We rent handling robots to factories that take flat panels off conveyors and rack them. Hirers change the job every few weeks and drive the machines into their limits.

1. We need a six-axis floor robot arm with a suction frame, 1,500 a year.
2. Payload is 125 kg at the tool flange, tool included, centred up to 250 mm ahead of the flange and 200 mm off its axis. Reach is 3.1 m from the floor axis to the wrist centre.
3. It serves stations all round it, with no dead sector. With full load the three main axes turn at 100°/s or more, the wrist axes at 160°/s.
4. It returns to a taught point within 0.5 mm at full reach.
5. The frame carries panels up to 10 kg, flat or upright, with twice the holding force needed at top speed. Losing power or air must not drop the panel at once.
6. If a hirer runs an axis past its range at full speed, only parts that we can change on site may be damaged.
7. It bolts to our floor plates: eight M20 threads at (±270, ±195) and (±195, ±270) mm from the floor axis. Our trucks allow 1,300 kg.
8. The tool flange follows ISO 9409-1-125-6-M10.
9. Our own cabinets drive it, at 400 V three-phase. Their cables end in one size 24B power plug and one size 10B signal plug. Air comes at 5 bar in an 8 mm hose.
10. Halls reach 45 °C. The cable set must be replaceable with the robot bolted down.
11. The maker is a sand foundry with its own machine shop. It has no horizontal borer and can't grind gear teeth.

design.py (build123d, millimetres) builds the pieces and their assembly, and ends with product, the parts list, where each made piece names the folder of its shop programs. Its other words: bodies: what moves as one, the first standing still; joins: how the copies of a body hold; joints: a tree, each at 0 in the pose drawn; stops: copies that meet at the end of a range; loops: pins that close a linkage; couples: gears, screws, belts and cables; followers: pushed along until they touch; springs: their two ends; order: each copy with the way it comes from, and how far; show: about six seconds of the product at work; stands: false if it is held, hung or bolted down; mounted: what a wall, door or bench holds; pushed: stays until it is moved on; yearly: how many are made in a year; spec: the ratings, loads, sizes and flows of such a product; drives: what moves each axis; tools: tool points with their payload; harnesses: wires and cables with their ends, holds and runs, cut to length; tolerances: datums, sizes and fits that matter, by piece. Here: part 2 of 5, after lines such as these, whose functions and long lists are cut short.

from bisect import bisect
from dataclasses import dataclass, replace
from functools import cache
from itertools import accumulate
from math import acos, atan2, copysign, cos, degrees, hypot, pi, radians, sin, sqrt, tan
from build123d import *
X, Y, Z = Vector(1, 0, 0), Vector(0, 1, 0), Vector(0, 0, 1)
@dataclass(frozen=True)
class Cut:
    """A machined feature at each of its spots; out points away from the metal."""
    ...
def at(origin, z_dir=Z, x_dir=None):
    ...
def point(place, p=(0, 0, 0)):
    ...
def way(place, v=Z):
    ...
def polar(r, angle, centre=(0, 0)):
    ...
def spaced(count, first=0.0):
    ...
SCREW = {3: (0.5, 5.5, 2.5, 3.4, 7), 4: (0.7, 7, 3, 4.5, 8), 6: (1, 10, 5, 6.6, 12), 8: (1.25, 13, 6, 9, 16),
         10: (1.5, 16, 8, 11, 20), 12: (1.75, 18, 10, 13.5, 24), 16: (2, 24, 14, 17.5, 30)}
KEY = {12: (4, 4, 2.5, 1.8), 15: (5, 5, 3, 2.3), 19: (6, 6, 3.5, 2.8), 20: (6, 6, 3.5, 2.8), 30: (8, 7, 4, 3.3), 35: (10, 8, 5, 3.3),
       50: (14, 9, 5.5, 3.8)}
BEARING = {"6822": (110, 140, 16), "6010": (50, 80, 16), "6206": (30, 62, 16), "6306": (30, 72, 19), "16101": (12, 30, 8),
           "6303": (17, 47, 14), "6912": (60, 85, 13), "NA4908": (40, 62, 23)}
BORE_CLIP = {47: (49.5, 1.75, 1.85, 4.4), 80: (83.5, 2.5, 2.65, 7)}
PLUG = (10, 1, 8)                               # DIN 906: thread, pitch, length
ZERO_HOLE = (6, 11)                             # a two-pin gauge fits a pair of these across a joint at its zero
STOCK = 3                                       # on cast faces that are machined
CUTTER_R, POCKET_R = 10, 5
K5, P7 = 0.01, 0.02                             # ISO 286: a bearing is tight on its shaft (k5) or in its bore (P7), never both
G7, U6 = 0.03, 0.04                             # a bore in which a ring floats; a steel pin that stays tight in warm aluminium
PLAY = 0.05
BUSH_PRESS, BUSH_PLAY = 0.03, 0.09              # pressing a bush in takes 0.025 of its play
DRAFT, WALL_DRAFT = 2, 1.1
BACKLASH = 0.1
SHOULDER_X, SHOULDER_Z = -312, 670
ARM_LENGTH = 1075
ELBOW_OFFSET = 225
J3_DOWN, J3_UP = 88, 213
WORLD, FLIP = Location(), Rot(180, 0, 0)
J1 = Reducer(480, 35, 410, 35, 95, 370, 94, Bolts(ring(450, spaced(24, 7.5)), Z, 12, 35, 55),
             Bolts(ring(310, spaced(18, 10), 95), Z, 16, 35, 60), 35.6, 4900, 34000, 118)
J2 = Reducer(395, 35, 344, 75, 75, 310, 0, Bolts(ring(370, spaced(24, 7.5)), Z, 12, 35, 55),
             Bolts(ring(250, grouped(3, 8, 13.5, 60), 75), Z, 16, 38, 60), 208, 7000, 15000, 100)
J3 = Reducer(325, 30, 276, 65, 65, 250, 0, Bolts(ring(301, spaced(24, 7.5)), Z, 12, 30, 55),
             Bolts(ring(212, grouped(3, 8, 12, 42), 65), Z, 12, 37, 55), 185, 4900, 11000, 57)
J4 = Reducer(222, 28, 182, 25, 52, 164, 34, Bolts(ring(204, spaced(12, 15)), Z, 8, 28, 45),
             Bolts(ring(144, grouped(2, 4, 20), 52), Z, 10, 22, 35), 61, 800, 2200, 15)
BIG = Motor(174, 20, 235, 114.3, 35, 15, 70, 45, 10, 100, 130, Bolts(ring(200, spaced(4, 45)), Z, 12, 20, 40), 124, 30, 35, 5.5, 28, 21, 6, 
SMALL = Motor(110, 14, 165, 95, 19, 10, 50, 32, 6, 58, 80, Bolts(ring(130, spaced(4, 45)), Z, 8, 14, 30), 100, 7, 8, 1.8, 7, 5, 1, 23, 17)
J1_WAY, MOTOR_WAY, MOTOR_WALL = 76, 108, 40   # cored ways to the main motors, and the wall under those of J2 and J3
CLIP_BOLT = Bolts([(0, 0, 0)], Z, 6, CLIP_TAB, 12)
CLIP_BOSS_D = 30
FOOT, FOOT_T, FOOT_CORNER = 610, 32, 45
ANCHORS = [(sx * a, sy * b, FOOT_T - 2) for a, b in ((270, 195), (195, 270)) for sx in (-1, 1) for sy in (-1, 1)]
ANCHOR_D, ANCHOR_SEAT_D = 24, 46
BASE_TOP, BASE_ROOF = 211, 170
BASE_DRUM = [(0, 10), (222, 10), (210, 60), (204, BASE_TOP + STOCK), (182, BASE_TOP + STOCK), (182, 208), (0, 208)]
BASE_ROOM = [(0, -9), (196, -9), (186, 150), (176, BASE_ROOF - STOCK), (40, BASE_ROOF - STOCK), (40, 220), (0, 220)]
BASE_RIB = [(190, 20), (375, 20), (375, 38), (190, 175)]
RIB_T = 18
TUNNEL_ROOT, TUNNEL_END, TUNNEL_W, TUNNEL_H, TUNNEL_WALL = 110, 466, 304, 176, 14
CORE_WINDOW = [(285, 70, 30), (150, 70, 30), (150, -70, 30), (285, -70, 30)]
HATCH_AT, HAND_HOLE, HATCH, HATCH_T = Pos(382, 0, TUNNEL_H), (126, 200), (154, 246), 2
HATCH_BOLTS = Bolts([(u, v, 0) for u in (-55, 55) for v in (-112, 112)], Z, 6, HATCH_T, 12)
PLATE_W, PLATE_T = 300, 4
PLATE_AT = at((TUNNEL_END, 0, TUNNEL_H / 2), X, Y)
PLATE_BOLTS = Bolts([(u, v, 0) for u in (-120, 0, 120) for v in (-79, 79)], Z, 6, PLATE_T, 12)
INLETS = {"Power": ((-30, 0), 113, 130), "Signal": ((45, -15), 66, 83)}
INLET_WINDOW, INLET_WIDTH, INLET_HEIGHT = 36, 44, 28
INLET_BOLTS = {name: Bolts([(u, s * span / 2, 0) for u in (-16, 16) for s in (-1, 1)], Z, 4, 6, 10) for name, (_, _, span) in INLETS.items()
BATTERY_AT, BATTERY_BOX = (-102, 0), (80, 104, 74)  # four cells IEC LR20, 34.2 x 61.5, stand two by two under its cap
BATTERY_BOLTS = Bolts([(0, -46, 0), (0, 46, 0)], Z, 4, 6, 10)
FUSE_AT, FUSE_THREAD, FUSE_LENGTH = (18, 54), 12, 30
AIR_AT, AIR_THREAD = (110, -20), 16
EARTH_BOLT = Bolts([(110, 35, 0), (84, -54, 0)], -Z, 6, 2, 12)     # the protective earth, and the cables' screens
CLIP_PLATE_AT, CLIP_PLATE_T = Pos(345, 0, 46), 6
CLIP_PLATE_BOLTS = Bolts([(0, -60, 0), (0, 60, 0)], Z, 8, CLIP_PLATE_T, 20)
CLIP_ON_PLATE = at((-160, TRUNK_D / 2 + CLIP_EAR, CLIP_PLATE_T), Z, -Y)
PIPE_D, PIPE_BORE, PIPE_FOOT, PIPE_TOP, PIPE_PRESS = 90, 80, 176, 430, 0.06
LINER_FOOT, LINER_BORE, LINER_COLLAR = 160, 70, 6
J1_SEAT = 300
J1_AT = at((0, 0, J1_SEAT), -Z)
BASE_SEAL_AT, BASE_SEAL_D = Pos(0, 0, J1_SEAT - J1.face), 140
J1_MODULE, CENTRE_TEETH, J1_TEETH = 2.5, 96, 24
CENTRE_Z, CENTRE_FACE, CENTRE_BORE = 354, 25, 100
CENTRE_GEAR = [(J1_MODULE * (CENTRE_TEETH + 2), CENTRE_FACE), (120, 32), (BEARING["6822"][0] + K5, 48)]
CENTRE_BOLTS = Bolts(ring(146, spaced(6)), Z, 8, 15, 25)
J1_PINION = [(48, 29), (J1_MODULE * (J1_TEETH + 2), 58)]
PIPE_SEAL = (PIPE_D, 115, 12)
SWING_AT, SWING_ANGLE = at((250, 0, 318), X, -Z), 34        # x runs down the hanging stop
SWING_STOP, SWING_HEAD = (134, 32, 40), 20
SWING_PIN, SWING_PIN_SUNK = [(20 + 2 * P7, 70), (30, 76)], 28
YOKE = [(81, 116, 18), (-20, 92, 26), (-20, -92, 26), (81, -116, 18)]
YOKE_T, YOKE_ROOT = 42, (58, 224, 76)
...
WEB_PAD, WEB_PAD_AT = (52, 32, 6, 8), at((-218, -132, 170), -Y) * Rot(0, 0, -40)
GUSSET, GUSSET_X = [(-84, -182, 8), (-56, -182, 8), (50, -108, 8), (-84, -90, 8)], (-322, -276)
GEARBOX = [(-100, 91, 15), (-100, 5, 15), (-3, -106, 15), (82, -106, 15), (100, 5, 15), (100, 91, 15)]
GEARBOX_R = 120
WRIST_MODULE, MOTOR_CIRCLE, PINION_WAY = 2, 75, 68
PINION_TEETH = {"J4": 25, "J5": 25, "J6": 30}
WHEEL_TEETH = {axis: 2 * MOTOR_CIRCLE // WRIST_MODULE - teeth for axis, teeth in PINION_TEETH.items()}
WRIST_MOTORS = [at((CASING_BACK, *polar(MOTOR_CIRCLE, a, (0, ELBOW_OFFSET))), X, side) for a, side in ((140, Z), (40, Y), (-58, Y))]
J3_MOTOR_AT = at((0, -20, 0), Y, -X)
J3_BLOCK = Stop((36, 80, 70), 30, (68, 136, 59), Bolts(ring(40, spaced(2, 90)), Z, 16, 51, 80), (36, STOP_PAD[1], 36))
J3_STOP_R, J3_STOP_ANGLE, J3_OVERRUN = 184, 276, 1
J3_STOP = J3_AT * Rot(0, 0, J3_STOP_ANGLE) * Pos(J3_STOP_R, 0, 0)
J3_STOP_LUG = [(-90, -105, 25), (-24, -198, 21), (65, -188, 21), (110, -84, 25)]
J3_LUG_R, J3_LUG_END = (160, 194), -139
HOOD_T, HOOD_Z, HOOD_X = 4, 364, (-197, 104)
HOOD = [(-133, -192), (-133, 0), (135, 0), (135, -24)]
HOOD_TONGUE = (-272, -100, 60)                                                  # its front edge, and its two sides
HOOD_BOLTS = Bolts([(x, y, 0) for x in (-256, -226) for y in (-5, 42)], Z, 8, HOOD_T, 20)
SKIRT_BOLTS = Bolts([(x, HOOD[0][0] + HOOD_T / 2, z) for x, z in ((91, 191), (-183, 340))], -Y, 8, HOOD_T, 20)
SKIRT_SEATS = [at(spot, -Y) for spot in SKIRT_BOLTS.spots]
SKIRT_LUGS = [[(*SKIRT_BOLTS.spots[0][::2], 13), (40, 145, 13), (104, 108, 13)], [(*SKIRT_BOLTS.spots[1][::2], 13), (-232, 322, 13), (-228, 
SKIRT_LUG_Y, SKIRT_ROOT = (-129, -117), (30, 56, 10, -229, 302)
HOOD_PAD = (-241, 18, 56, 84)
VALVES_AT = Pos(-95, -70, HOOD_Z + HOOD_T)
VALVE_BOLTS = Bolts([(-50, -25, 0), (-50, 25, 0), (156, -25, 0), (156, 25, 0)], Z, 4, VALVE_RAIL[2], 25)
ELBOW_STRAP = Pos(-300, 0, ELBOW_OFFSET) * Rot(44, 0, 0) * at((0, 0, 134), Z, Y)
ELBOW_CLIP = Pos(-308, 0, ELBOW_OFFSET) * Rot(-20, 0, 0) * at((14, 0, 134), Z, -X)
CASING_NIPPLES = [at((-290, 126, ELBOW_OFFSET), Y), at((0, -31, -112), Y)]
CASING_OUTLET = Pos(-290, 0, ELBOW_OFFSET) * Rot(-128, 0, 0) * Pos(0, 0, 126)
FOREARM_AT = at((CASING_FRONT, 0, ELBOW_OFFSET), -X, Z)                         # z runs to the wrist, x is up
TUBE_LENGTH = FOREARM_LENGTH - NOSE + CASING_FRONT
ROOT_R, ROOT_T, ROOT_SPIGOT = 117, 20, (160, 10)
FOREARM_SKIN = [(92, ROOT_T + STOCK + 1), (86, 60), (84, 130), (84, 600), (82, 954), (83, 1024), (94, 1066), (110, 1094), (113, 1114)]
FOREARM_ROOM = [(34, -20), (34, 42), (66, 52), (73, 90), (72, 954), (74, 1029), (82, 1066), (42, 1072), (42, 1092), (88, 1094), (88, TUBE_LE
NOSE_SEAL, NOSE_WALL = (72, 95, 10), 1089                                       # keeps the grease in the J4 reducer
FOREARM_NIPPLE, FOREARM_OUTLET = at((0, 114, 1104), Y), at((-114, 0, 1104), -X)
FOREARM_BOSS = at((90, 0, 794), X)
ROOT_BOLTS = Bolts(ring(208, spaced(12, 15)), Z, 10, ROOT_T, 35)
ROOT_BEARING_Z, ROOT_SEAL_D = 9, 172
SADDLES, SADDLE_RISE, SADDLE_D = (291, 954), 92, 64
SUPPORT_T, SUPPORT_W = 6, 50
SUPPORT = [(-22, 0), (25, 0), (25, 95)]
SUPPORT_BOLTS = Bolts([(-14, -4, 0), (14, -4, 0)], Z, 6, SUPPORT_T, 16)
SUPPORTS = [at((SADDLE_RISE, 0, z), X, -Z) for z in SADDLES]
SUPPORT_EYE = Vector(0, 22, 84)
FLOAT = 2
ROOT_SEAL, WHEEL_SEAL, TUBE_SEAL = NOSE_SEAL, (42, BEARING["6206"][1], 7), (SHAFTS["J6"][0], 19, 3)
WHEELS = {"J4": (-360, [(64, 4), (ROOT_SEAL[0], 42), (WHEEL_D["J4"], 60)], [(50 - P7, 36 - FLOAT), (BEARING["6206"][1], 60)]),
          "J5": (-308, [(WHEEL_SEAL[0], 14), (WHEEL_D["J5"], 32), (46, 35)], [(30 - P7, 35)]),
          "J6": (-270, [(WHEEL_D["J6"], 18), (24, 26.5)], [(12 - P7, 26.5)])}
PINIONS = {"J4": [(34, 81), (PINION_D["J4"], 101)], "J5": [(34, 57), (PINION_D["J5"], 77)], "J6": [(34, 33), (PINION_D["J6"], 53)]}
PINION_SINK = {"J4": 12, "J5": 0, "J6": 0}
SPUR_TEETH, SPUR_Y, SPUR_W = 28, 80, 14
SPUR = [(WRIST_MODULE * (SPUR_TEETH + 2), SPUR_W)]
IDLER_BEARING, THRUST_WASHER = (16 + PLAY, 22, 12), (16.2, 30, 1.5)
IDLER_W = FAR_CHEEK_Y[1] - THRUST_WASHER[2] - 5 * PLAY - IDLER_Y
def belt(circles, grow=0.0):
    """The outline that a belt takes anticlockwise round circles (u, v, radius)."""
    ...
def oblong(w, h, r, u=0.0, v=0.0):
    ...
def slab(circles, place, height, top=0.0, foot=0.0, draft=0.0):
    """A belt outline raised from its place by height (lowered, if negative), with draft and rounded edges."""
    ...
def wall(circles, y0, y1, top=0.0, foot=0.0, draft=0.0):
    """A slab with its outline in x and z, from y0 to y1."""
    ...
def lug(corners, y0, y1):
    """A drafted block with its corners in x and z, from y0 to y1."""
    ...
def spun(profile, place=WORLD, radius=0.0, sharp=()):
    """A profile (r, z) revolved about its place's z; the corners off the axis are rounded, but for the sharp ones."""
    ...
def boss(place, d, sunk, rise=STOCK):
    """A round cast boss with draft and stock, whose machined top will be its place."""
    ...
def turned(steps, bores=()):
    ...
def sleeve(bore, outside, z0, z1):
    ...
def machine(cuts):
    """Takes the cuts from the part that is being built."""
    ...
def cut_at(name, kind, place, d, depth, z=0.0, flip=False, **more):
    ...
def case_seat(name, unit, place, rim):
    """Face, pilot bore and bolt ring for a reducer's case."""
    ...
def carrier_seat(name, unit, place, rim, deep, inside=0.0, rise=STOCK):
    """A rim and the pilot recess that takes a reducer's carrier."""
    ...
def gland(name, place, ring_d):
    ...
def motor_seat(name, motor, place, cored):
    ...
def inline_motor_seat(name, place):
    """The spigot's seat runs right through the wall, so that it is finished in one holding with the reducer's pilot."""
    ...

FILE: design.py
def motor_pad(place, sunk):
    return slab(oblong(BIG.square + 4, BIG.square + 4, 24), place * Pos(0, 0, -sunk), sunk + STOCK)


def clip_tap(place):
    return CLIP_BOLT.moved(place).taps("clip screw")


def grease_port(place, through, rise=STOCK):
    return [cut_at("grease port face", "face", place, NIPPLE_BOSS_D + 4, rise), cut_at("grease port", "tap", place, NIPPLE_THREAD, 8),
            cut_at("grease way", "hole", place, 4, through)]


def grease_outlet(place, through):
    return [cut_at("grease outlet", "tap", place, PLUG[0], PLUG[2] + 3, fine=PLUG[1]), cut_at("outlet way", "hole", place, 8, through)]


def zero_hole(spot, out):
    return Cut("zero gauge hole", "ream", [spot], out, *ZERO_HOLE)


def flank(module, teeth, r):
    """Half the angle that an involute tooth of 20 degrees takes up at radius r."""
    base = module * teeth / 2 * cos(radians(20))
    involute = lambda a: tan(a) - a
    return (pi / 2 - BACKLASH / module) / teeth + involute(radians(20)) - involute(acos(min(base / r, 1)))


def gap_outline(module, teeth):
    """The gap between two teeth, about the x axis."""
    pitch_r = module * teeth / 2
    root, tip = pitch_r - 1.25 * module, pitch_r + 1.15 * module
    start = max(root, pitch_r * cos(radians(20)))
    side = lambda r, s: polar(r, s * degrees(pi / teeth - flank(module, teeth, r)))
    with BuildSketch() as gap:
        with BuildLine():
            for s in (-1, 1):
                ThreePointArc(side(start, s), side((start + tip) / 2, s), side(tip, s))
                if start > root:
                    Line(side(root, s), side(start, s))
            Line(side(root, -1), side(root, 1))
            Line(side(tip, -1), side(tip, 1))
        make_face()
    return gap.sketch


def toothed(steps):
    """From where to where the largest of turned steps runs."""
    k = steps.index(max(steps))
    return steps[k - 1][1] if k else 0, steps[k][1]


def tooth_gaps(module, teeth, steps):
    z0, z1 = toothed(steps)
    with BuildPart() as gap:
        extrude(Pos(0, 0, z0) * gap_outline(module, teeth), z1 - z0, dir=Z)
    return [Rot(0, 0, a) * gap.part for a in spaced(teeth, 180 / teeth)]


def keyway(d, z0, z1):
    width, _, _, deep = KEY[d]
    with BuildPart() as slot:
        with Locations((0, 0, z0)):
            Box(d / 2 + deep, width, z1 - z0, align=(Align.MIN, Align.CENTER, Align.MIN))
    return slot.part


def key_at(d, z):
    return at((d / 2 - KEY[d][2], 0, z), X, Z)


def keyseat(d, z, length):
    width, _, deep, _ = KEY[d]
    return Cut("keyseat", "slot", [(d / 2 - deep, 0, z + s * (length - width) / 2) for s in (-1, 1)], X, width, deep)


def folded(line, t, x0, x1):
    """Sheet bent along the middle line (y, z), whose level 0 has its underside on z = 0; inside radii are one thickness."""
    with BuildPart() as sheet:
        with BuildSketch(Plane.YZ.offset(x0)):
            with BuildLine():
                FilletPolyline(*[(y, z + t / 2) for y, z in line], radius=1.5 * t)
            trace(line_width=t)
        extrude(amount=x1 - x0, dir=X)
    return sheet.part


def section(z, x0, x1, y0, y1):
    """The lower arm's outline across it at z: two superellipses that lean in from the parting."""
    x, half, edges = (x0 + x1) / 2, (x1 - x0) / 2, []
    for high, power in zip((y1 - ARM_PARTING, y0 - ARM_PARTING), ARM_FULLNESS):
        lean = tan(radians(2 * DRAFT)) * abs(high)
        turns = [k * pi / 400 for k in range(401)]
        rise = [abs(sin(t)) ** (2 / power) if 0 < k < 400 else 0 for k, t in enumerate(turns)]
        fine = [Vector(x + (half - lean * r) * copysign(abs(cos(t)) ** (2 / power), cos(t)), ARM_PARTING + high * r, z) for t, r in zip(turns, rise)]
        run = [0, *accumulate((b - a).length for a, b in zip(fine, fine[1:]))]
        spots = [(bisect(run, s) - 1, s) for s in (run[-1] * k / 16 for k in range(1, 16))]
        points = [fine[0], *(fine[i] + (fine[i + 1] - fine[i]) * ((s - run[i]) / (run[i + 1] - run[i])) for i, s in spots), fine[-1]]
        ends = [Vector(-lean, s * high, 0).normalized() * (run[-1] / 16) for s in (1, -1)]
        edges.append(Edge.make_spline(points, ends, parameters=list(range(17)), scale=False))
    return Wire(edges)


def even(rows, count):
    """Rows at even steps, on curves that pass through the given ones and never overshoot them."""
    steps = [hypot(b[0] - a[0], max(abs(v - u) for u, v in zip(a[1:], b[1:]))) for a, b in zip(rows, rows[1:])]
    rates = [[(v - u) / h for u, v in zip(a, b)] for a, b, h in zip(rows, rows[1:], steps)]
    slopes = [rates[0], *([2 * p * q / (p + q) if p * q > 0 else 0 for p, q in zip(a, b)] for a, b in zip(rates, rates[1:])), rates[-1]]
    out = []
    for i in range(count):
        s, k = i * sum(steps) / (count - 1), 0
        while k < len(steps) - 1 and s > steps[k]:
            s, k = s - steps[k], k + 1
        t, h = s / steps[k], steps[k]
        out.append([(1 + 2 * t) * (1 - t) ** 2 * a + t * (1 - t) ** 2 * h * p + t * t * (3 - 2 * t) * b + t * t * (t - 1) * h * q
                    for a, b, p, q in zip(rows[k], rows[k + 1], slopes[k], slopes[k + 1])])
    return out


def hub_rows(row, radius):
    """Rows that close an end of the arm as a round hub."""
    z, x0, x1, y0, y1 = row
    rows = []
    for f in (0.12, 0.2, 0.3, 0.4, 0.5, 0.6, 0.7, 0.8, 0.87, 0.93, 0.97, 0.99, 1):
        thick = 1 - (1 - f) ** 4 * 1.1
        rows.append((z + radius * (1 - sqrt(1 - f * f)), x0 * f, x1 * f, *(ARM_PARTING + (y - ARM_PARTING) * thick for y in (y0, y1))))
    return rows


def arm_rows():
    rows = [(z, x0, x1, ARM_FACE, y) for z, x0, x1, y in ARM_ROWS]
    return even(hub_rows(rows[0], ARM_HUBS[0]) + rows[1:-1] + hub_rows(rows[-1], -ARM_HUBS[1])[::-1], 44)


# ================================================================ base and J1

BASE_CUTS = [
    Cut("foot", "slot", [(0, 0, 0), (TUNNEL_END - FOOT / 2, 0, 0)], -Z, 1.4 * FOOT, STOCK),
    Cut("bolt seat", "face", [(0, 0, BASE_ROOF)], -Z, 342, STOCK, island=278),
    CLIP_PLATE_BOLTS.moved(CLIP_PLATE_AT).taps("clip plate screws"),
    *carrier_seat("J1 carrier", J1, J1_AT, 420, 6, PIPE_BORE),
    gland("J1 carrier", BASE_SEAL_AT, BASE_SEAL_D),
    Cut("pipe seat", "bore", [(0, 0, J1_SEAT - J1.face)], Z, PIPE_D, J1_SEAT - J1.face - PIPE_FOOT, inside=PIPE_BORE, fit=True),
    J1.carrier_bolts.moved(J1_AT).holes_from_joint("J1 carrier bolts"),
    Cut("anchor seats", "face", ANCHORS, Z, ANCHOR_SEAT_D, 2),
    Cut("anchor holes", "hole", ANCHORS, Z, ANCHOR_D, FOOT_T + STOCK),
    PLATE_BOLTS.moved(PLATE_AT).taps("plate screws"),
    HATCH_BOLTS.moved(HATCH_AT).taps("hand hole cover screws"),
    cut_at("stop pin seat", "face", STOP_PIN_AT, STOP_SOCKET[0] + 30, STOCK, STOP_SOCKET[1]),
    cut_at("stop pin socket", "bore", STOP_PIN_AT, *STOP_SOCKET, STOP_SOCKET[1], fit=True),
    cut_at("set screw", "tap", PIN_SCREW_AT, PIN_SCREW[0], PIN_SCREW[1] + 6),
    zero_hole((0, 206, 190), Y),
]


def base_skin():
    lean = tan(radians(WALL_DRAFT))
    with BuildPart() as base:
        add(slab(oblong(FOOT + 2, FOOT + 2, FOOT_CORNER), Pos(0, 0, -STOCK), FOOT_T + STOCK, top=6, draft=DRAFT))
        add(spun(BASE_DRUM))
        with BuildSketch(Plane.YZ.offset(TUNNEL_ROOT)) as tunnel:
            with Locations((0, (TUNNEL_H - STOCK) / 2)):
                Trapezoid(TUNNEL_W + 2 * TUNNEL_H * lean, TUNNEL_H + STOCK, 90 - WALL_DRAFT)
            fillet(tunnel.vertices().group_by(Axis.Y)[-1], 16)
        extrude(amount=TUNNEL_END - TUNNEL_ROOT)
        with BuildPart(mode=Mode.PRIVATE) as rib:
            (root, foot), (toe, _), _, (_, top) = BASE_RIB
            with BuildSketch(Plane.XZ):
                Polygon(*BASE_RIB, align=None)
            extrude(amount=RIB_T, both=True)
            with BuildSketch(Plane.YZ.offset(root)):
                with Locations((0, (foot + top) / 2)):
                    Trapezoid(RIB_T + (top - foot) * lean, top - foot, 90 - WALL_DRAFT)
            extrude(amount=toe - root, mode=Mode.INTERSECT)
        add([Rot(0, 0, angle) * rib.part for angle in spaced(4, 45)])
        add(slab(SOCKET_BOSS, Pos(0, 0, -STOCK), STOP_PIN_AT.position.Z + STOP_SOCKET[1] + 2 * STOCK, top=8, draft=WALL_DRAFT))
        mouth, r = STOP_SOCKET[1] + 2 * STOCK, SOCKET_CORE / 2
        add(spun([(0, STOCK), (r - 2, STOCK), (r, mouth), (0, mouth)], STOP_PIN_AT), mode=Mode.SUBTRACT)
    return base.part


def base_room():
    with BuildPart() as room:
        add(spun(BASE_ROOM))
        add(slab(oblong(TUNNEL_W - 2 * TUNNEL_WALL, TUNNEL_H - 36, 14, 0, TUNNEL_H / 2), at((TUNNEL_ROOT, 0, 0), X, Y), TUNNEL_END - TUNNEL_ROOT + 10))
        add(spun([(62, 160), (134, 160), (130, 190), (66, 190)], radius=6))
        add(slab(CORE_WINDOW, Pos(0, 0, BASE_ROOM[0][1]), 40, draft=DRAFT))
        add(slab(oblong(*HAND_HOLE, 24), HATCH_AT * Pos(0, 0, 1), -30, draft=DRAFT))
        add([boss(CLIP_PLATE_AT * Pos(spot), CLIP_BOSS_D, 36, 0) for spot in CLIP_PLATE_BOLTS.spots], mode=Mode.SUBTRACT)
    return room.part


def make_base():
    with BuildPart() as base:
        add(base_skin())
        add(base_room(), mode=Mode.SUBTRACT)
        machine(BASE_CUTS)
    return base.part


INLET_PLACES = {name: Pos(*spot, PLATE_T) for name, (spot, _, _) in INLETS.items()}
BATTERY_PLACE = Pos(*BATTERY_AT, PLATE_T)
PLATE_TAPS = [*(INLET_BOLTS[name].moved(place).taps("socket screws") for name, place in INLET_PLACES.items()),
              BATTERY_BOLTS.moved(BATTERY_PLACE).taps("battery box screws")]


def connector_plate_flat():
    with BuildSketch() as flat:
        RectangleRounded(PLATE_W, TUNNEL_H - 2, 15)
        with Locations(*PLATE_BOLTS.spots, *EARTH_BOLT.spots):
            Circle(SCREW[PLATE_BOLTS.size][3] / 2, mode=Mode.SUBTRACT)
        for spot, length, _ in INLETS.values():
            with Locations(spot):
                RectangleRounded(INLET_WINDOW, length, 2, mode=Mode.SUBTRACT)
        with Locations(AIR_AT, BATTERY_AT):
            Circle(AIR_THREAD / 2 + 0.25, mode=Mode.SUBTRACT)
        with Locations(FUSE_AT):
            Circle(FUSE_THREAD / 2 + 0.25, mode=Mode.SUBTRACT)
    return flat.sketch


def make_connector_plate():
    with BuildPart() as plate:
        extrude(connector_plate_flat(), PLATE_T)
        machine(PLATE_TAPS)
    return plate.part


def cover_flat(outline, bolts):
    with BuildSketch() as flat:
        add(outline)
        with Locations(*bolts.spots):
            Circle(SCREW[bolts.size][3] / 2, mode=Mode.SUBTRACT)
    return flat.sketch


def base_cover_flat():
    return cover_flat(belt(oblong(*HATCH, 12)), HATCH_BOLTS)


def make_base_cover():
    with BuildPart() as cover:
        extrude(base_cover_flat(), HATCH_T, dir=Z)
    return cover.part


CLIP_PLATE_TAPS = [clip_tap(CLIP_ON_PLATE)]


def clip_plate_flat():
    corners = [*CLIP_PLATE_BOLTS.spots, CLIP_ON_PLATE.position]
    return cover_flat(belt([(x, y, CLIP_BOSS_D / 2) for x, y, _ in corners]), CLIP_PLATE_BOLTS)


def make_clip_plate():
    with BuildPart() as plate:
        extrude(clip_plate_flat(), CLIP_PLATE_T, dir=Z)
        machine(CLIP_PLATE_TAPS)
    return plate.part


def make_stop_pin():
    with BuildPart() as pin:
        add(turned(STOP_PIN))
    return pin.part


PIPE = [(PIPE_D + PIPE_PRESS, PIPE_TOP - PIPE_FOOT)], [(PIPE_BORE, PIPE_TOP - PIPE_FOOT)]


def make_cable_pipe():
    with BuildPart() as pipe:
        add(turned(*PIPE))
    return pipe.part


LINER_LENGTH = PIPE_TOP + LINER_COLLAR - LINER_FOOT
LINER = [(PIPE_BORE - 3, LINER_LENGTH - 46), (PIPE_BORE + PIPE_PRESS, LINER_LENGTH - LINER_COLLAR), (PIPE_D - 2, LINER_LENGTH)], [(LINER_BORE, LINER_LENGTH)]


def make_pipe_liner():
    with BuildPart() as liner:
        add(turned(*LINER))
    return liner.part


CENTRE_CUTS = [CENTRE_BOLTS.spot_faces("counterbores", CENTRE_FACE - CENTRE_BOLTS.grip), CENTRE_BOLTS.holes("screw holes")]


def make_centre_gear():
    with BuildPart() as gear:
        add(turned(CENTRE_GEAR, [(CENTRE_BORE, CENTRE_GEAR[-1][1])]))
        add(tooth_gaps(J1_MODULE, CENTRE_TEETH, CENTRE_GEAR), mode=Mode.SUBTRACT)
        machine(CENTRE_CUTS)
    return gear.part


def pinion_bores(axis):
    length, sink = PINIONS[axis][-1][1], PINION_SINK[axis]
    return [(SMALL.shaft_d, length - sink)] + [(30, length)] * bool(sink)


# Spur gears: module, teeth, steps outside, steps inside, keyed
GEARS = {"J1 pinion": (J1_MODULE, J1_TEETH, J1_PINION, [(BIG.shaft_d, J1_PINION[-1][1])], True),
         **{f"{axis} pinion": (WRIST_MODULE, PINION_TEETH[axis], PINIONS[axis], pinion_bores(axis), True) for axis in PINIONS},
         **{f"{axis} wheel": (WRIST_MODULE, WHEEL_TEETH[axis], *WHEELS[axis][1:], True) for axis in WHEELS},
         "Cross gear": (WRIST_MODULE, SPUR_TEETH, SPUR, [(15 - P7, SPUR_W)], True),
         "Idler gear": (WRIST_MODULE, SPUR_TEETH, [(SPUR[0][0], IDLER_W)], [(IDLER_BEARING[1] - P7, IDLER_W)], False)}


def spur_gear(module, teeth, steps, bores, keyed):
    with BuildPart() as gear:
        add(turned(steps, bores))
        add(tooth_gaps(module, teeth, steps), mode=Mode.SUBTRACT)
        if keyed:
            add(keyway(round(bores[0][0]), 0, steps[-1][1]), mode=Mode.SUBTRACT)
    return gear.part


def make_j1_pinion():
    return spur_gear(*GEARS["J1 pinion"])


# ================================================================ turret

def stop_boss(stop, place):
    length, width, deep = stop.boss
    return slab(oblong(length, width, STOP_BOSS_R), place * Pos(0, 0, STOCK), -deep - STOCK, top=8)


def stop_seat(stop, place):
    floor = place * Pos(0, 0, -stop.sunk)
    short, long = sorted((X * (stop.size[0] + 2 * POCKET_R), Y * (stop.size[1] + 2 * PLAY)), key=abs)
    return [cut_at("stop seat", "face", place, round(hypot(*stop.boss[:2])) - 8, STOCK),
            Cut("stop pocket", "pocket", [point(floor, long * s / 2) for s in (-1, 1)], way(place), short.length, stop.sunk),
            stop.bolts.moved(floor).taps("stop bolts")]


def pad_seat(stop, place, side):
    return place * at((0, side * stop.size[1] / 2, stop.size[2] - stop.sunk - stop.pad[2] / 2 - 1), Y * side)


SWING_REACH = SWING_STOP[1] / 2 + STOP_PAD[1]
SWING_PADS = [SWING_AT * Rot(0, 0, s * SWING_ANGLE) * at((106, s * SWING_REACH, YOKE_T / 2), Y * -s) for s in (1, -1)]


def stop_yoke():
    """The two cheeks between which the J1 stop swings."""
    high, wide, deep = YOKE_ROOT
    with BuildPart() as yoke:
        add(slab(YOKE, SWING_AT, YOKE_T, top=4))
        fan = [(0, 0, SWING_REACH), *((*polar(SWING_STOP[0] + 20, s * SWING_ANGLE), SWING_REACH) for s in (-1, 1))]
        add([slab(fan, SWING_AT, YOKE_T + 9), SWING_AT * sleeve(0, 3 * SWING_HEAD, 0, YOKE_T + 9)], mode=Mode.SUBTRACT)
        add(slab(oblong(high, wide, 18, -15), SWING_AT, -deep))
    return yoke.part


PAD_FACE = BRACKET_Y[0] - 4
CAP_SEATS = [p * at((0, 0, TRUNNION_PIN[0][1]), -Z) for p in TRUNNION_PINS]
TURRET_CUTS = [
    *case_seat("J1 case", J1, J1_AT, 494),
    Cut("centre boss", "face", [(0, 0, CENTRE_SEAT)], -Z, 178, STOCK, inside=104),
    Cut("centre bearing", "bore", [(0, 0, CENTRE_SEAT)], -Z, BEARING["6822"][1] + G7, SEAL_SEAT - CENTRE_SEAT, inside=104, fit=True),
    Cut("pipe seal", "bore", [(0, 0, SEAL_SEAT)], -Z, PIPE_SEAL[1], PIPE_SEAL[2], inside=104, fit=True),
    *motor_seat("J1 motor", BIG, J1_MOTOR_AT, J1_WAY),
    *case_seat("J2 case", J2, J2_AT, 404),
    *inline_motor_seat("J2 motor", J2_MOTOR_AT),
    *(cut for place in J2_STOPS for cut in stop_seat(J2_BLOCK, place)),
    *(cut_at("trunnion cap seat", "face", place, 112, STOCK) for place in CAP_SEATS),
    *(cut_at("trunnion pin seat", "bore", place, TRUNNION_BUSH[0], 35, fit=True) for place in CAP_SEATS),
    *(TRUNNION_BOLTS.moved(place).taps("trunnion screws") for place in TRUNNION_PINS),
    Cut("fork pocket threads", "tap", [(x, PAD_FACE, z) for x, z in FORK_HOLES], -Y, 12, 20),
    Cut("equipment threads", "tap", [(x, BRACKET_Y[0], z) for x, z in BRACKET_HOLES], -Y, 12, 18),
    *(clip_tap(place) for place in (TRUNK_CLIP, *SLEEVE_CLIPS)),
    *(cut for place in TURRET_NIPPLES for cut in grease_port(place, 32)),
    *grease_outlet(TURRET_OUTLET, 26),
    cut_at("swing pin seat", "ream", SWING_AT, round(SWING_PIN[0][0]), SWING_PIN_SUNK),
    cut_at("equipment thread", "tap", TIE_BOSS, 10, 16),
    zero_hole((0, 244, 318), Y),
    zero_hole((SHOULDER_X - CHEEK[0][2], -50, SHOULDER_Z), -X),
]


def turret_rooms():
    """The gear rooms of J1 and J2, each with the way to its motor."""
    r = J2.pilot_d / 2 - STOCK
    rooms = spun(TURRET_ROOM), spun([(0, 20), (r, 20), (r, -J2.back - 10), (0, -J2.back - 10)], J2_AT, 8)
    return [room + place * sleeve(0, d, -55, 30) for room, place, d in zip(rooms, (J1_MOTOR_AT, J2_MOTOR_AT), (J1_WAY, MOTOR_WAY))]


def floor_cells(mouth):
    return [wall(oblong(*FLOOR_CELL, 12, x, sum(FLOOR_Z) / 2), mouth, FLOOR_CELL_END, top=8) for x in FLOOR_CELLS]


@cache
def turret_casting():
    with BuildPart() as turret:
        add(spun(TURRET_DISC, radius=8, sharp=(1, 6)))
        add(wall(CHEEK, *CHEEK_Y, top=22, foot=5, draft=WALL_DRAFT))
        add(wall(CHEEK_POCKET, CHEEK_Y[1] + 1, CHEEK_Y[0] + 24, top=8, draft=DRAFT), mode=Mode.SUBTRACT)
        add(wall(TIE, *TIE_Y, top=9, foot=9, draft=WALL_DRAFT))
        add(wall(TIE_WINDOW, TIE_Y[1] + 1, TIE_Y[0] - 1, draft=DRAFT), mode=Mode.SUBTRACT)
        add(wall(STOP_LUG, TIE_Y[0] + 1, TIE_Y[1] + 4, top=8, foot=4))
        add(slab(FLOOR, Pos(0, 0, FLOOR_Z[0]), FLOOR_Z[1] - FLOOR_Z[0], top=8, foot=8))
        add(wall(BRACKET, *BRACKET_Y, top=6, foot=10, draft=WALL_DRAFT))
        add([wall(oblong(w, h, 8, x, z), BRACKET_Y[0] + 12, PAD_FACE, top=2) for x, z, w, h in FORK_PADS])
        add([boss(J2_AT, 400, 20), *(stop_boss(J2_BLOCK, place) for place in J2_STOPS), *(boss(place, 104, 14) for place in CAP_SEATS)])
        add([motor_pad(J1_MOTOR_AT, 36), motor_pad(J2_MOTOR_AT, 30)])
        add([boss(place, CLIP_BOSS_D, sunk, 0) for place, sunk in zip((TRUNK_CLIP, *SLEEVE_CLIPS), (55, 48, 12, 92))])
        add([boss(place, NIPPLE_BOSS_D, 10) for place in TURRET_NIPPLES] + [boss(place, NIPPLE_BOSS_D, 10, 0) for place in (TURRET_OUTLET, TIE_BOSS)])
        add(SWING_AT * sleeve(0, 3 * SWING_HEAD, 0, YOKE_T + 9), mode=Mode.SUBTRACT)
        add(stop_yoke())
        add(turret_rooms() + floor_cells(PAD_FACE), mode=Mode.SUBTRACT)
    return turret.part


def make_turret():
    with BuildPart() as turret:
        add(turret_casting())
        machine(TURRET_CUTS)
    return turret.part


def stop_cuts(stop):
    return [replace(stop.bolts.spot_faces("counterbores", stop.size[2] - stop.bolts.grip), d=STOP_COUNTERBORE), stop.bolts.holes("bolt holes")]


def stop_block(stop):
    with BuildPart() as block:
        Box(*stop.size, align=(Align.CENTER, Align.CENTER, Align.MIN))
        machine(stop_cuts(stop))
    return block.part


def make_stop_block():
    return stop_block(J2_BLOCK)


def make_elbow_stop():
    return stop_block(J3_BLOCK)


SWING_CUTS = [Cut("pivot hole", "hole", [(0, 0, SWING_STOP[2])], Z, round(SWING_PIN[0][0]) + 0.25, SWING_STOP[2] + 1)]


def make_swing_stop():
    length, width, thick = SWING_STOP
    with BuildPart() as stop:
        with Locations((-SWING_HEAD, 0, 0)):
            Box(length + SWING_HEAD, width, thick, align=(Align.MIN, Align.CENTER, Align.MIN))
        machine(SWING_CUTS)
    return stop.part


def make_swing_pin():
    with BuildPart() as pin:
        add(turned(SWING_PIN))
    return pin.part


def buffer(length, thickness, width):
    with BuildPart() as pad:
        with BuildSketch():
            RectangleRounded(length, width, 4)
        extrude(amount=thickness, taper=2 * DRAFT)
    return pad.part


def make_stop_buffer():
    return buffer(*STOP_PAD)


def make_elbow_buffer():
    return buffer(*J3_BLOCK.pad)


# ================================================================ balancer

BARREL_BOSSES = [at((0, s * BOSS_REACH, 0), Y * s) for s in (-1, 1)]
BARREL_CUTS = [
    cut_at("lid face", "face", LID_AT, 2 * BARREL_R + 6, STOCK, inside=2 * BARREL_BORE_R),
    LID_BOLTS.moved(LID_AT).taps("lid screws"),
    Cut("nose", "face", [(0, 0, BARREL_FRONT)], Z, 116, STOCK, inside=54),
    Cut("nose recess", "bore", [(0, 0, BARREL_FRONT)], Z, *NOSE_RECESS, inside=54),
    Cut("guide bush seat", "bore", [(0, 0, GUIDE_FRONT)], Z, GUIDE_BUSH[1], GUIDE_BUSH[2] + 1, inside=54, fit=True),
    *(cut_at("trunnion boss", "face", place, BOSS_D + 6, STOCK) for place in BARREL_BOSSES),
    *(cut_at("trunnion bush seat", "bore", place, TRUNNION_BUSH[1], TRUNNION_BUSH[2] + 1, fit=True) for place in BARREL_BOSSES),
]


def barrel_skin():
    front, rear = BARREL_FRONT + STOCK, BARREL_REAR - STOCK
    with BuildPart() as skin:
        add(spun([(0, rear), (BARREL_R, rear), (BARREL_R, front - 10), (58, front - 6), (52, front), (0, front)], radius=16, sharp=(1, 3, 4)))
        add([boss(place, BOSS_D, 36) for place in BARREL_BOSSES])
        add([wall(oblong(*BARREL_FOOT), 0, s * BARREL_FOOT_W / 2, top=5, draft=DRAFT) for s in (1, -1)])
    return skin.part


def barrel_room():
    rear, front = BARREL_REAR - 2 * STOCK, BARREL_FRONT + 2 * STOCK
    seats = [(size[1] / 2 + SEAT_PLAY, SPRING_SEAT - SEAT_DROP[name] - step) for name, size in SPRINGS.items() for step in (SEAT_STEP, 0)]
    return spun([(0, rear), (BARREL_BORE_R, rear), (BARREL_BORE_R, seats[0][1] - 20), *seats, (48, SPRING_SEAT), (44, 280), (27, 280), (27, front), (0, front)],
                radius=SEAT_PLAY, sharp=(1, -3, -2))


def make_balancer_barrel():
    with BuildPart() as barrel:
        add(barrel_skin())
        add(barrel_room(), mode=Mode.SUBTRACT)
        machine(BARREL_CUTS)
    return barrel.part


LID_CUTS = [Cut("joint face", "face", [(0, 0, 0)], -Z, 2 * BARREL_R + 6, STOCK, inside=230), LID_BOLTS.spot_faces("counterbores", 17),
            LID_BOLTS.holes("screw holes"), cut_at("jacking thread", "tap", LID_COVER_AT, 16, 18),
            replace(LID_COVER_BOLTS.moved(LID_COVER_AT).taps("cover screws"), depth=16)]


def lid_casting():
    return spun(LID, radius=12, sharp=(5, 6))


def make_balancer_lid():
    with BuildPart() as lid:
        add(lid_casting())
        machine(LID_CUTS)
    return lid.part


def lid_cover_flat():
    return cover_flat(Face(Wire.make_circle(LID_COVER_D / 2)), LID_COVER_BOLTS)


def make_lid_cover():
    with BuildPart() as cover:
        extrude(lid_cover_flat(), LID_COVER_T, dir=Z)
    return cover.part


ROD = [(ROD_THREAD, ROD_ENDS[0]), (ROD_D - BUSH_PLAY, ROD_ENDS[0] + ROD_LENGTH), (ROD_THREAD, sum(ROD_ENDS) + ROD_LENGTH)]
ROD_RELIEFS, RELIEF_D = (ROD[0][1] - RELIEF, ROD[1][1]), ROD_THREAD - 1.5 * ROD_PITCH


def make_balancer_rod():
    with BuildPart() as rod:
        add(turned(ROD))
        add([sleeve(RELIEF_D, ROD_THREAD + 1, z, z + RELIEF) for z in ROD_RELIEFS], mode=Mode.SUBTRACT)
    return rod.part


PISTON_BORES = [(ROD_THREAD + 1, PISTON_T), (ROD_D, PISTON[-1][1])]

def make_spring_plate():
    with BuildPart() as plate:
        add(turned(PISTON, PISTON_BORES))
    return plate.part


def coil(wire, outside, *_):
    with BuildPart() as spring:
        add(sleeve(outside - 2 * wire, outside, 0, SPRING_SEAT - PISTON_Z))
    return spring.part


def make_outer_spring():
    return coil(*SPRINGS["Outer"])


def make_middle_spring():
    return coil(*SPRINGS["Middle"])


def make_inner_spring():
    return coil(*SPRINGS["Inner"])


EYE_CUTS = [*(Cut("cheek", "face", [(0, 0, s * EYE_W / 2)], Z * s, 2 * EYE_R + 2, (EYE_NECK - EYE_W) / 2, inside=56) for s in (-1, 1)),
            Cut("bearing seat", "bore", [(0, 0, EYE_W / 2)], Z, BEARING["NA4908"][1] - 2 * P7, EYE_W + 1, inside=56, fit=True),
            Cut("shank end", "face", [(EYE_SHANK, 0, 0)], X, EYE_NECK + 6, STOCK),
            Cut("rod thread", "tap", [(EYE_SHANK, 0, 0)], X, ROD_THREAD, ROD_ENDS[1] + 3)]
EYE_HOLES = [cut_at("set screw", "tap", EYE_SCREW_AT, EYE_SCREW[0], 18), *grease_port(EYE_NIPPLE, 20)[1:]]


def eye_skin():
    half = EYE_W / 2 + STOCK
    edge = EYE_R - half * tan(radians(DRAFT))
    with BuildPart() as eye:
        add(spun([(0, -half), (edge, -half), (EYE_R, 0), (edge, half), (0, half)]))
        add(spun([(0, 31), (16, 31), (EYE_NECK / 2, 40), (EYE_NECK / 2, EYE_SHANK + STOCK), (0, EYE_SHANK + STOCK)], at((0, 0, 0), X)))
        add(boss(EYE_NIPPLE, 16, 8, 0))
    return eye.part


def make_rod_eye():
    with BuildPart() as eye:
        add(eye_skin())
        machine(EYE_CUTS + EYE_HOLES)
    return eye.part


CRANK_BORES = [(SCREW[CRANK_BOLT.size][3], CRANK_PIN[-1][1])]


def make_crank_pin():
    with BuildPart() as pin:
        add(turned(CRANK_PIN, CRANK_BORES))
    return pin.part


TRUNNION_CUTS = [TRUNNION_BOLTS.spot_faces("counterbores", 7), TRUNNION_BOLTS.holes("screw holes"), *grease_port(FLIP, 22)[1:]]
TRUNNION_WAY = [Cut("grease way", "hole", [(0, 0, TRUNNION_PIN[-1][1])], Z, 8, 58)]     # grease leaves at the tip and runs back through the bush


def make_trunnion_pin():
    with BuildPart() as pin:
        add(turned(TRUNNION_PIN))
        machine(TRUNNION_CUTS + TRUNNION_WAY)
    return pin.part


# ================================================================ lower arm

COVER_SEATS = COVER_BOLTS.moved(COVER_AT).spots
ARM_CUTS = [
    *carrier_seat("J2 carrier", J2, J2_IN_ARM, 412, 15, rise=8),
    *carrier_seat("J3 carrier", J3, J3_IN_ARM, 328, 15, rise=5),
    cut_at("J2 bolt seat", "face", J2_IN_ARM, HUB_RECESS_D - 4, STOCK, J2.face + J2.carrier_bolts.grip, island=HUB_CROWNS["J2"] + 10),
    cut_at("J3 bolt seat", "face", J3_IN_ARM, 240, STOCK, J3.face + J3.carrier_bolts.grip, island=HUB_CROWNS["J3"] + 10),
    J2.carrier_bolts.moved(J2_IN_ARM).holes("J2 bolt ring"),
    J3.carrier_bolts.moved(J3_IN_ARM).holes("J3 bolt ring"),
    Cut("crank collar", "face", [(CRANK_R, CRANK_FACE, 0)], -Y, 72, STOCK),
    Cut("crank boss", "face", [(CRANK_R, CRANK_FACE + CRANK_COLLAR[1], 0)], -Y, 96, CRANK_COLLAR[1], island=CRANK_COLLAR[0]),
    Cut("crank pin seat", "bore", [(CRANK_R, CRANK_FACE, 0)], -Y, CRANK_PIN[-1][0], CRANK_AT.position.Y + CRANK_BOLT.grip - CRANK_FACE, fit=True),
    CRANK_BOLT.moved(CRANK_AT).taps("crank screw"),
    Cut("bosses", "face", [*COVER_SEATS, *((x, BOSS_FACE, z) for x, z in ARM_BOSSES + RIM_BOSSES)], -Y, 36, STOCK),
    COVER_BOLTS.moved(COVER_AT).taps("cover screws"),
    Cut("equipment threads", "tap", [(x, BOSS_FACE, z) for x, z in ARM_BOSSES], -Y, 10, 12),
    *(STRAP_BOLTS.moved(place).taps("strap screws") for place in STRAPS),
    Cut("rim threads", "tap", [(x, BOSS_FACE, z) for x, z in RIM_BOSSES], -Y, 8, 12),
    *(gland(f"{axis} carrier", HUB_SEAL_AT[axis], d) for axis, d in HUB_SEALS.items()),
    *(cut for place in ARM_OUTLETS for cut in grease_outlet(place, 36 + CROWN_RISE)),
    zero_hole((ARM_ROWS[0][1] - 1, ARM_PARTING, 0), -X),
    zero_hole((ARM_ROWS[-1][2] + 1, ARM_PARTING, ARM_LENGTH), X),
]


def j3_lug():
    """The corners of the lug, whose flanks lie flat on the elbow stop's pads just past each end of J3's range."""
    first, last = J3_STOP_ANGLE + J3_DOWN + J3_OVERRUN - 360, J3_STOP_ANGLE - J3_UP - J3_OVERRUN
    half, hub = J3_BLOCK.size[1] / 2 + STOP_PAD[1], (0, ARM_LENGTH)
    inner, outer = ([polar(half, first + 90, polar(r, first, hub)), polar(hypot(r, half), (first + last) / 2, hub), polar(half, last - 90, polar(r, last, hub))]
                    for r in J3_LUG_R)
    return outer[::2] + inner[::-1]


@cache
def arm_skin():
    recess = -J2.face - J2.carrier_bolts.grip - STOCK + J2_AT.position.Y
    with BuildPart() as arm:
        add(Solid.make_loft([section(*row) for row in arm_rows()]))
        add(wall(CHANNEL, CHANNEL_FLOOR, ARM_FACE - 4, draft=-12), mode=Mode.SUBTRACT)
        add(wall(THROAT, DISH_FLOOR, ARM_FACE - 4, draft=-8), mode=Mode.SUBTRACT)
        add(wall(DISH, DISH_FLOOR, ARM_FACE - 4, draft=-40), mode=Mode.SUBTRACT)
        add([wall(CRANK_LUG, ARM_PARTING, y, draft=2 * DRAFT) for y in (CHANNEL_FLOOR + 2, -160)])
        add(wall(J2_LUG, -175, -102, draft=DRAFT))
        add([lug(j3_lug(), ARM_PARTING, y) for y in (ARM_PARTING - 4, J3_LUG_END)])
        add(wall(oblong(64, 64, 31, CRANK_R), CRANK_FACE - STOCK, CHANNEL_FLOOR + 8, draft=-2 * DRAFT))
        add([lug([c[:2] for c in oblong(30, 22, 0, p.X, p.Z)], CHANNEL_FLOOR + 4, BOSS_FACE - STOCK) for p in COVER_SEATS])
        add([at((x, BOSS_FACE, z), -Y) * sleeve(0, d, -deep, STOCK) for spots, d, deep in ((ARM_BOSSES, 26, 48), (RIM_BOSSES, 16, 30)) for x, z in spots])
        add(spun([(0, 0), (HUB_RECESS_D / 2, 0), (HUB_RECESS_D / 2 + 5, 25), (0, 25)], at((0, recess, 0), -Y)), mode=Mode.SUBTRACT)
        for axis, (unit, place) in HUBS.items():
            r, (rim, deep), crown = unit.carrier_d / 2 - STOCK, HUB_POCKETS[axis], HUB_CROWNS[axis] / 2
            add(spun([(0, 0), (crown, 0), (crown + 4, -CROWN_RISE), (0, -CROWN_RISE)], CROWN_AT[axis], 5, sharp=(2,)))
            add(slab(oblong(2 * r - 2, 2 * r - 2, r - 1.5), place * Pos(0, 0, unit.face - STOCK), -26, draft=-DRAFT), mode=Mode.SUBTRACT)
            add(spun([(0, -4), (rim, -4), (rim - 4, deep), (0, deep)], place * Pos(0, 0, unit.face), 4, sharp=(1,)), mode=Mode.SUBTRACT)
    return arm.part


def arm_prints():
    return [wall(oblong(CORE_HOLE_D, CORE_HOLE_D + 30, 30, x, z), -200, -80, draft=DRAFT) for x, z in CORE_HOLES]


@cache
def arm_room():
    """The core: the beam less its wall, round the cable channel, with two prints through the inner face."""
    rows = [(z, x0 + ARM_WALL, x1 - ARM_WALL, y0 + ARM_WALL + 6, y1 - ARM_WALL) for z, x0, x1, y0, y1 in arm_rows() if ARM_ROOM[0] < z < ARM_ROOM[1]]
    with BuildPart() as room:
        add(Solid.make_loft([section(*row) for row in rows]))
        add(wall(UNDER_CHANNEL, ARM_FACE, CHANNEL_FLOOR + ARM_WALL + 4, top=6), mode=Mode.SUBTRACT)
        add(wall(UNDER_THROAT, ARM_FACE - 1, DISH_FLOOR + ARM_WALL + 4, top=6), mode=Mode.SUBTRACT)
        add([at((0, 0, z), -Y) * sleeve(0, d, 0, -ARM_FACE + 9) for z, d in zip((0, ARM_LENGTH), ARM_HUB_CORES)], mode=Mode.SUBTRACT)
        add(arm_prints())
    return room.part


def make_lower_arm():
    with BuildPart() as arm:
        add(arm_skin())
        add(arm_room(), mode=Mode.SUBTRACT)
        machine(ARM_CUTS)
    return arm.part


def arm_cover_flat():
    return cover_flat(belt(oblong(*COVER, 5)), COVER_BOLTS)


def make_arm_cover():
    with BuildPart() as cover:
        extrude(arm_cover_flat(), COVER_T, dir=Z)
    return cover.part


def make_cable_clamp():
    with BuildPart() as strap:
        add(folded(STRAP, STRAP_T, -STRAP_W / 2, STRAP_W / 2))
        machine([STRAP_BOLTS.holes("screw holes")])
    return strap.part


# ================================================================ elbow casing and forearm

SHAFT_LINE = at((0, 0, ELBOW_OFFSET), X, Y)     # z is the elbow's x
HOOD_AT = Pos(0, 0, HOOD_Z)
CASING_CUTS = [
    *case_seat("J3 case", J3, J3_AT, 346),
    *stop_seat(J3_BLOCK, J3_STOP),
    *inline_motor_seat("J3 motor", J3_MOTOR_AT),
    cut_at("forearm face", "face", FOREARM_AT, 2 * GEARBOX_R + 6, STOCK, inside=154),
    cut_at("forearm pilot", "bore", FOREARM_AT, ROOT_SPIGOT[0], ROOT_SPIGOT[1] + 2, inside=154, fit=True),
    gland("forearm", FOREARM_AT, ROOT_SEAL_D),
    ROOT_BOLTS.moved(FOREARM_AT).taps("forearm bolts"),
    cut_at("J6 shaft bearing", "bore", SHAFT_LINE, BEARING["16101"][1], BEARING["16101"][2] + FLOAT, GEAR_ROOM[1], True, fit=True),
    *(cut for place in WRIST_MOTORS for cut in motor_seat("wrist motor", SMALL, place, PINION_WAY)),
    Cut("hood pad", "slot", [(HOOD_PAD[0] + s * 30, HOOD_PAD[1] - HOOD_PAD[3] / 2 - 2, HOOD_Z + 11) for s in (-1, 1)], Y, 22, HOOD_PAD[3] + 2),
    HOOD_BOLTS.moved(HOOD_AT).taps("hood screws"),
    Cut("skirt bosses", "face", SKIRT_BOLTS.spots, -Y, 32, STOCK),
    SKIRT_BOLTS.taps("skirt screws"),
    STRAP_BOLTS.moved(ELBOW_STRAP).taps("strap screws"),
    clip_tap(ELBOW_CLIP),
    cut_at("equipment thread", "tap", WEB_PAD_AT, 8, 14),
    *(cut for place in CASING_NIPPLES for cut in grease_port(place, 36)),
    *grease_outlet(CASING_OUTLET, 20),
    zero_hole((170, -100, 0), X),
]


def casing_rooms():
    """The gear rooms of J3 and of the wrist motors, with the ways to the motors."""
    r, (front, rear, d) = J3.pilot_d / 2 - STOCK, GEAR_ROOM
    reducer = spun([(0, 20), (r, 20), (r, -J3.back - 10), (0, -J3.back - 10)], J3_AT, 8)
    gears = spun([(0, CASING_FRONT - 25), (77, CASING_FRONT - 25), (77, front), (d / 2, front), (d / 2, rear), (0, rear)], SHAFT_LINE, 3)
    return [reducer + J3_MOTOR_AT * sleeve(0, MOTOR_WAY, -55, 30), gears + [place * sleeve(0, PINION_WAY, -42, 30) for place in WRIST_MOTORS]]


def far_rib(crest, cove, z0, z1):
    """A rib on the web's far side, which sweeps up into the gearbox's back."""
    (front, rear), (root, top), r = FAR_RIB_X, FAR_RIB_Y, 10
    outline = [(front + r, root + r, r), (rear - r, root + r, r), (rear - r, crest - r, r), (CASING_BACK + STOCK + cove, crest + cove, -cove),
               (CASING_BACK - 1 - r, top - r, r), (front + r, top - r, r)]
    return slab(outline, Pos(0, 0, z0), z1 - z0, top=6, foot=6)


@cache
def casing_casting():
    with BuildPart() as casing:
        add(spun(CASING_RING, J3_AT * FLIP, 20, sharp=(1, 2)))
        add(wall(CASING_WEB, *CASING_WEB_Y, top=16, foot=16, draft=WALL_DRAFT))
        add([wall(CASING_POCKET, y - s, y + s * 31, top=10, draft=DRAFT) for y, s in zip(CASING_WEB_Y, (1, -1))], mode=Mode.SUBTRACT)
        add([far_rib(*sizes) for sizes in FAR_RIBS])
        floor, mouth = CASING_RELIEF_Z
        add(slab(oblong(*CASING_RELIEF), Pos(0, 0, mouth), floor - mouth, top=10, draft=DRAFT), mode=Mode.SUBTRACT)
        add([slab(GUSSET, SHAFT_LINE * Pos(0, 0, x), RIB_T) for x in GUSSET_X])
        add(slab(oblong(*WEB_PAD), WEB_PAD_AT * Pos(0, 0, -12), 12, top=3, draft=DRAFT))
        add(wall(J3_STOP_LUG, J3_AT.position.Y + 2, J3_AT.position.Y + 36, top=10))
        add(slab(GEARBOX, SHAFT_LINE * Pos(0, 0, CASING_BACK + STOCK), -48, top=12))
        add(SHAFT_LINE * sleeve(0, 2 * GEARBOX_R, CASING_FRONT - STOCK, CASING_BACK - 12))
        add(slab(oblong(*HOOD_PAD[2:], 12, *HOOD_PAD[:2]), HOOD_AT * Pos(0, 0, STOCK), -50))
        add([*(wall(outline, *SKIRT_LUG_Y, top=4) for outline in SKIRT_LUGS), wall(oblong(*SKIRT_ROOT), SKIRT_LUG_Y[0] + 2, -100)])
        add([motor_pad(J3_MOTOR_AT, 25), stop_boss(J3_BLOCK, J3_STOP), *(boss(place, 22, 4) for place in SKIRT_SEATS)])
        add([boss(ELBOW_CLIP, CLIP_BOSS_D, 24, 0), slab(oblong(STRAP_W, 2 * STRAP[-1][0], 8), ELBOW_STRAP, -26)])
        add([boss(CASING_OUTLET, NIPPLE_BOSS_D, 12, 0), *(boss(place, NIPPLE_BOSS_D, 12) for place in CASING_NIPPLES)])
        add(slab(oblong(J3_BLOCK.size[0] + 4, J3_BLOCK.size[1] - 4, 5), J3_STOP * Pos(0, 0, STOCK + 1), -J3_BLOCK.sunk - 2, draft=DRAFT), mode=Mode.SUBTRACT)
        add(casing_rooms(), mode=Mode.SUBTRACT)
    return casing.part


def make_elbow_casing():
    with BuildPart() as casing:
        add(casing_casting())
        machine(CASING_CUTS)
    return casing.part


HOOD_CUTS = [VALVE_BOLTS.moved(HOOD_AT.inverse() * VALVES_AT).taps("valve screws"), SKIRT_BOLTS.moved(HOOD_AT.inverse()).holes("skirt screws")]


def hood_tongue():
    front, near, far = HOOD_TONGUE
    return belt(oblong(HOOD_X[0] - front + 20, far - near, 8, (HOOD_X[0] + front + 20) / 2, (near + far) / 2))


def make_motor_hood():
    with BuildPart() as hood:
        add(folded(HOOD, HOOD_T, *HOOD_X))
        extrude(hood_tongue(), HOOD_T, dir=Z)
        machine([HOOD_BOLTS.holes("screw holes"), *HOOD_CUTS])
    return hood.part


NOSE_AT = Pos(0, 0, TUBE_LENGTH)
FOREARM_CUTS = [
    Cut("spigot end", "face", [(0, 0, -ROOT_SPIGOT[1])], -Z, ROOT_SPIGOT[0] + 12, STOCK, inside=68),
    Cut("root face and spigot", "face", [(0, 0, 0)], -Z, 2 * ROOT_R + 6, ROOT_SPIGOT[1] + STOCK, island=ROOT_SPIGOT[0] - 3 * PLAY, fit=True),
    Cut("root seal seat", "bore", [(0, 0, -ROOT_SPIGOT[1])], -Z, ROOT_SEAL[1], ROOT_SPIGOT[1], inside=68, fit=True),
    Cut("J4 shaft bearing", "bore", [(0, 0, 0)], -Z, BEARING["6010"][1], ROOT_BEARING_Z + BEARING["6010"][2], inside=68, fit=True),
    Cut("circlip groove", "groove", [(0, 0, ROOT_BEARING_Z - BORE_CLIP[80][2])], -Z, BORE_CLIP[80][0], BORE_CLIP[80][2], inside=80),
    Cut("bolt seat", "back", [(0, 0, ROOT_T)], Z, 2 * ROOT_R + 6, STOCK + 1, island=188),
    ROOT_BOLTS.holes_from_joint("root bolts"),
    *case_seat("J4 case", J4, NOSE_AT, 227),
    *(cut_at("saddle", "face", place, SADDLE_D + 6, STOCK) for place in SUPPORTS),
    *(SUPPORT_BOLTS.moved(place).taps("support screws") for place in SUPPORTS),
    Cut("seal wall", "face", [(0, 0, NOSE_WALL)], Z, 112, STOCK + 1, inside=84),
    Cut("seal seat", "bore", [(0, 0, NOSE_WALL)], Z, NOSE_SEAL[1], NOSE_SEAL[2], inside=84, fit=True),
    cut_at("equipment thread", "tap", FOREARM_BOSS, 8, 10),
    *grease_port(FOREARM_NIPPLE, 28)[1:],
    *grease_outlet(FOREARM_OUTLET, 28),
    zero_hole((FOREARM_SKIN[-1][0], 0, TUBE_LENGTH - 12), X),
]


def forearm_skin():
    spigot, end, rim = ROOT_SPIGOT[0] / 2 + STOCK, TUBE_LENGTH + STOCK, FOREARM_SKIN[-1][0]
    with BuildPart() as skin:
        with BuildSketch(Plane.YZ):
            with BuildLine():
                FilletPolyline(*FOREARM_SKIN, (rim, end), radius=45)
                Polyline((rim, end), (0, end), (0, -ROOT_SPIGOT[1] - STOCK), (spigot, -ROOT_SPIGOT[1] - STOCK), (spigot, -STOCK),
                         (ROOT_R, -STOCK), (ROOT_R, ROOT_T + STOCK), FOREARM_SKIN[0])
            make_face()
        revolve(axis=Axis.Z)
        add([boss(FOREARM_BOSS, 36, 16, 0), *(boss(place, SADDLE_D, 20) for place in SUPPORTS)])
        add([boss(place, NIPPLE_BOSS_D - 4, 12, 0) for place in (FOREARM_NIPPLE, FOREARM_OUTLET)])
    return skin.part


def forearm_room():
    return spun([(0, FOREARM_ROOM[0][1]), *FOREARM_ROOM, (0, FOREARM_ROOM[-1][1])], radius=6, sharp=(1, -2))


def make_forearm():
    with BuildPart() as forearm:
        add(forearm_skin())
        add(forearm_room(), mode=Mode.SUBTRACT)
        machine(FOREARM_CUTS)
    return forearm.part


SUPPORT_TAPS = [clip_tap(at(SUPPORT_EYE, -Y))]


def make_hose_support():
    with BuildPart() as support:
        add(folded(SUPPORT, SUPPORT_T, -SUPPORT_W / 2, SUPPORT_W / 2))
        machine([SUPPORT_BOLTS.holes("screw holes"), *SUPPORT_TAPS])
    return support.part
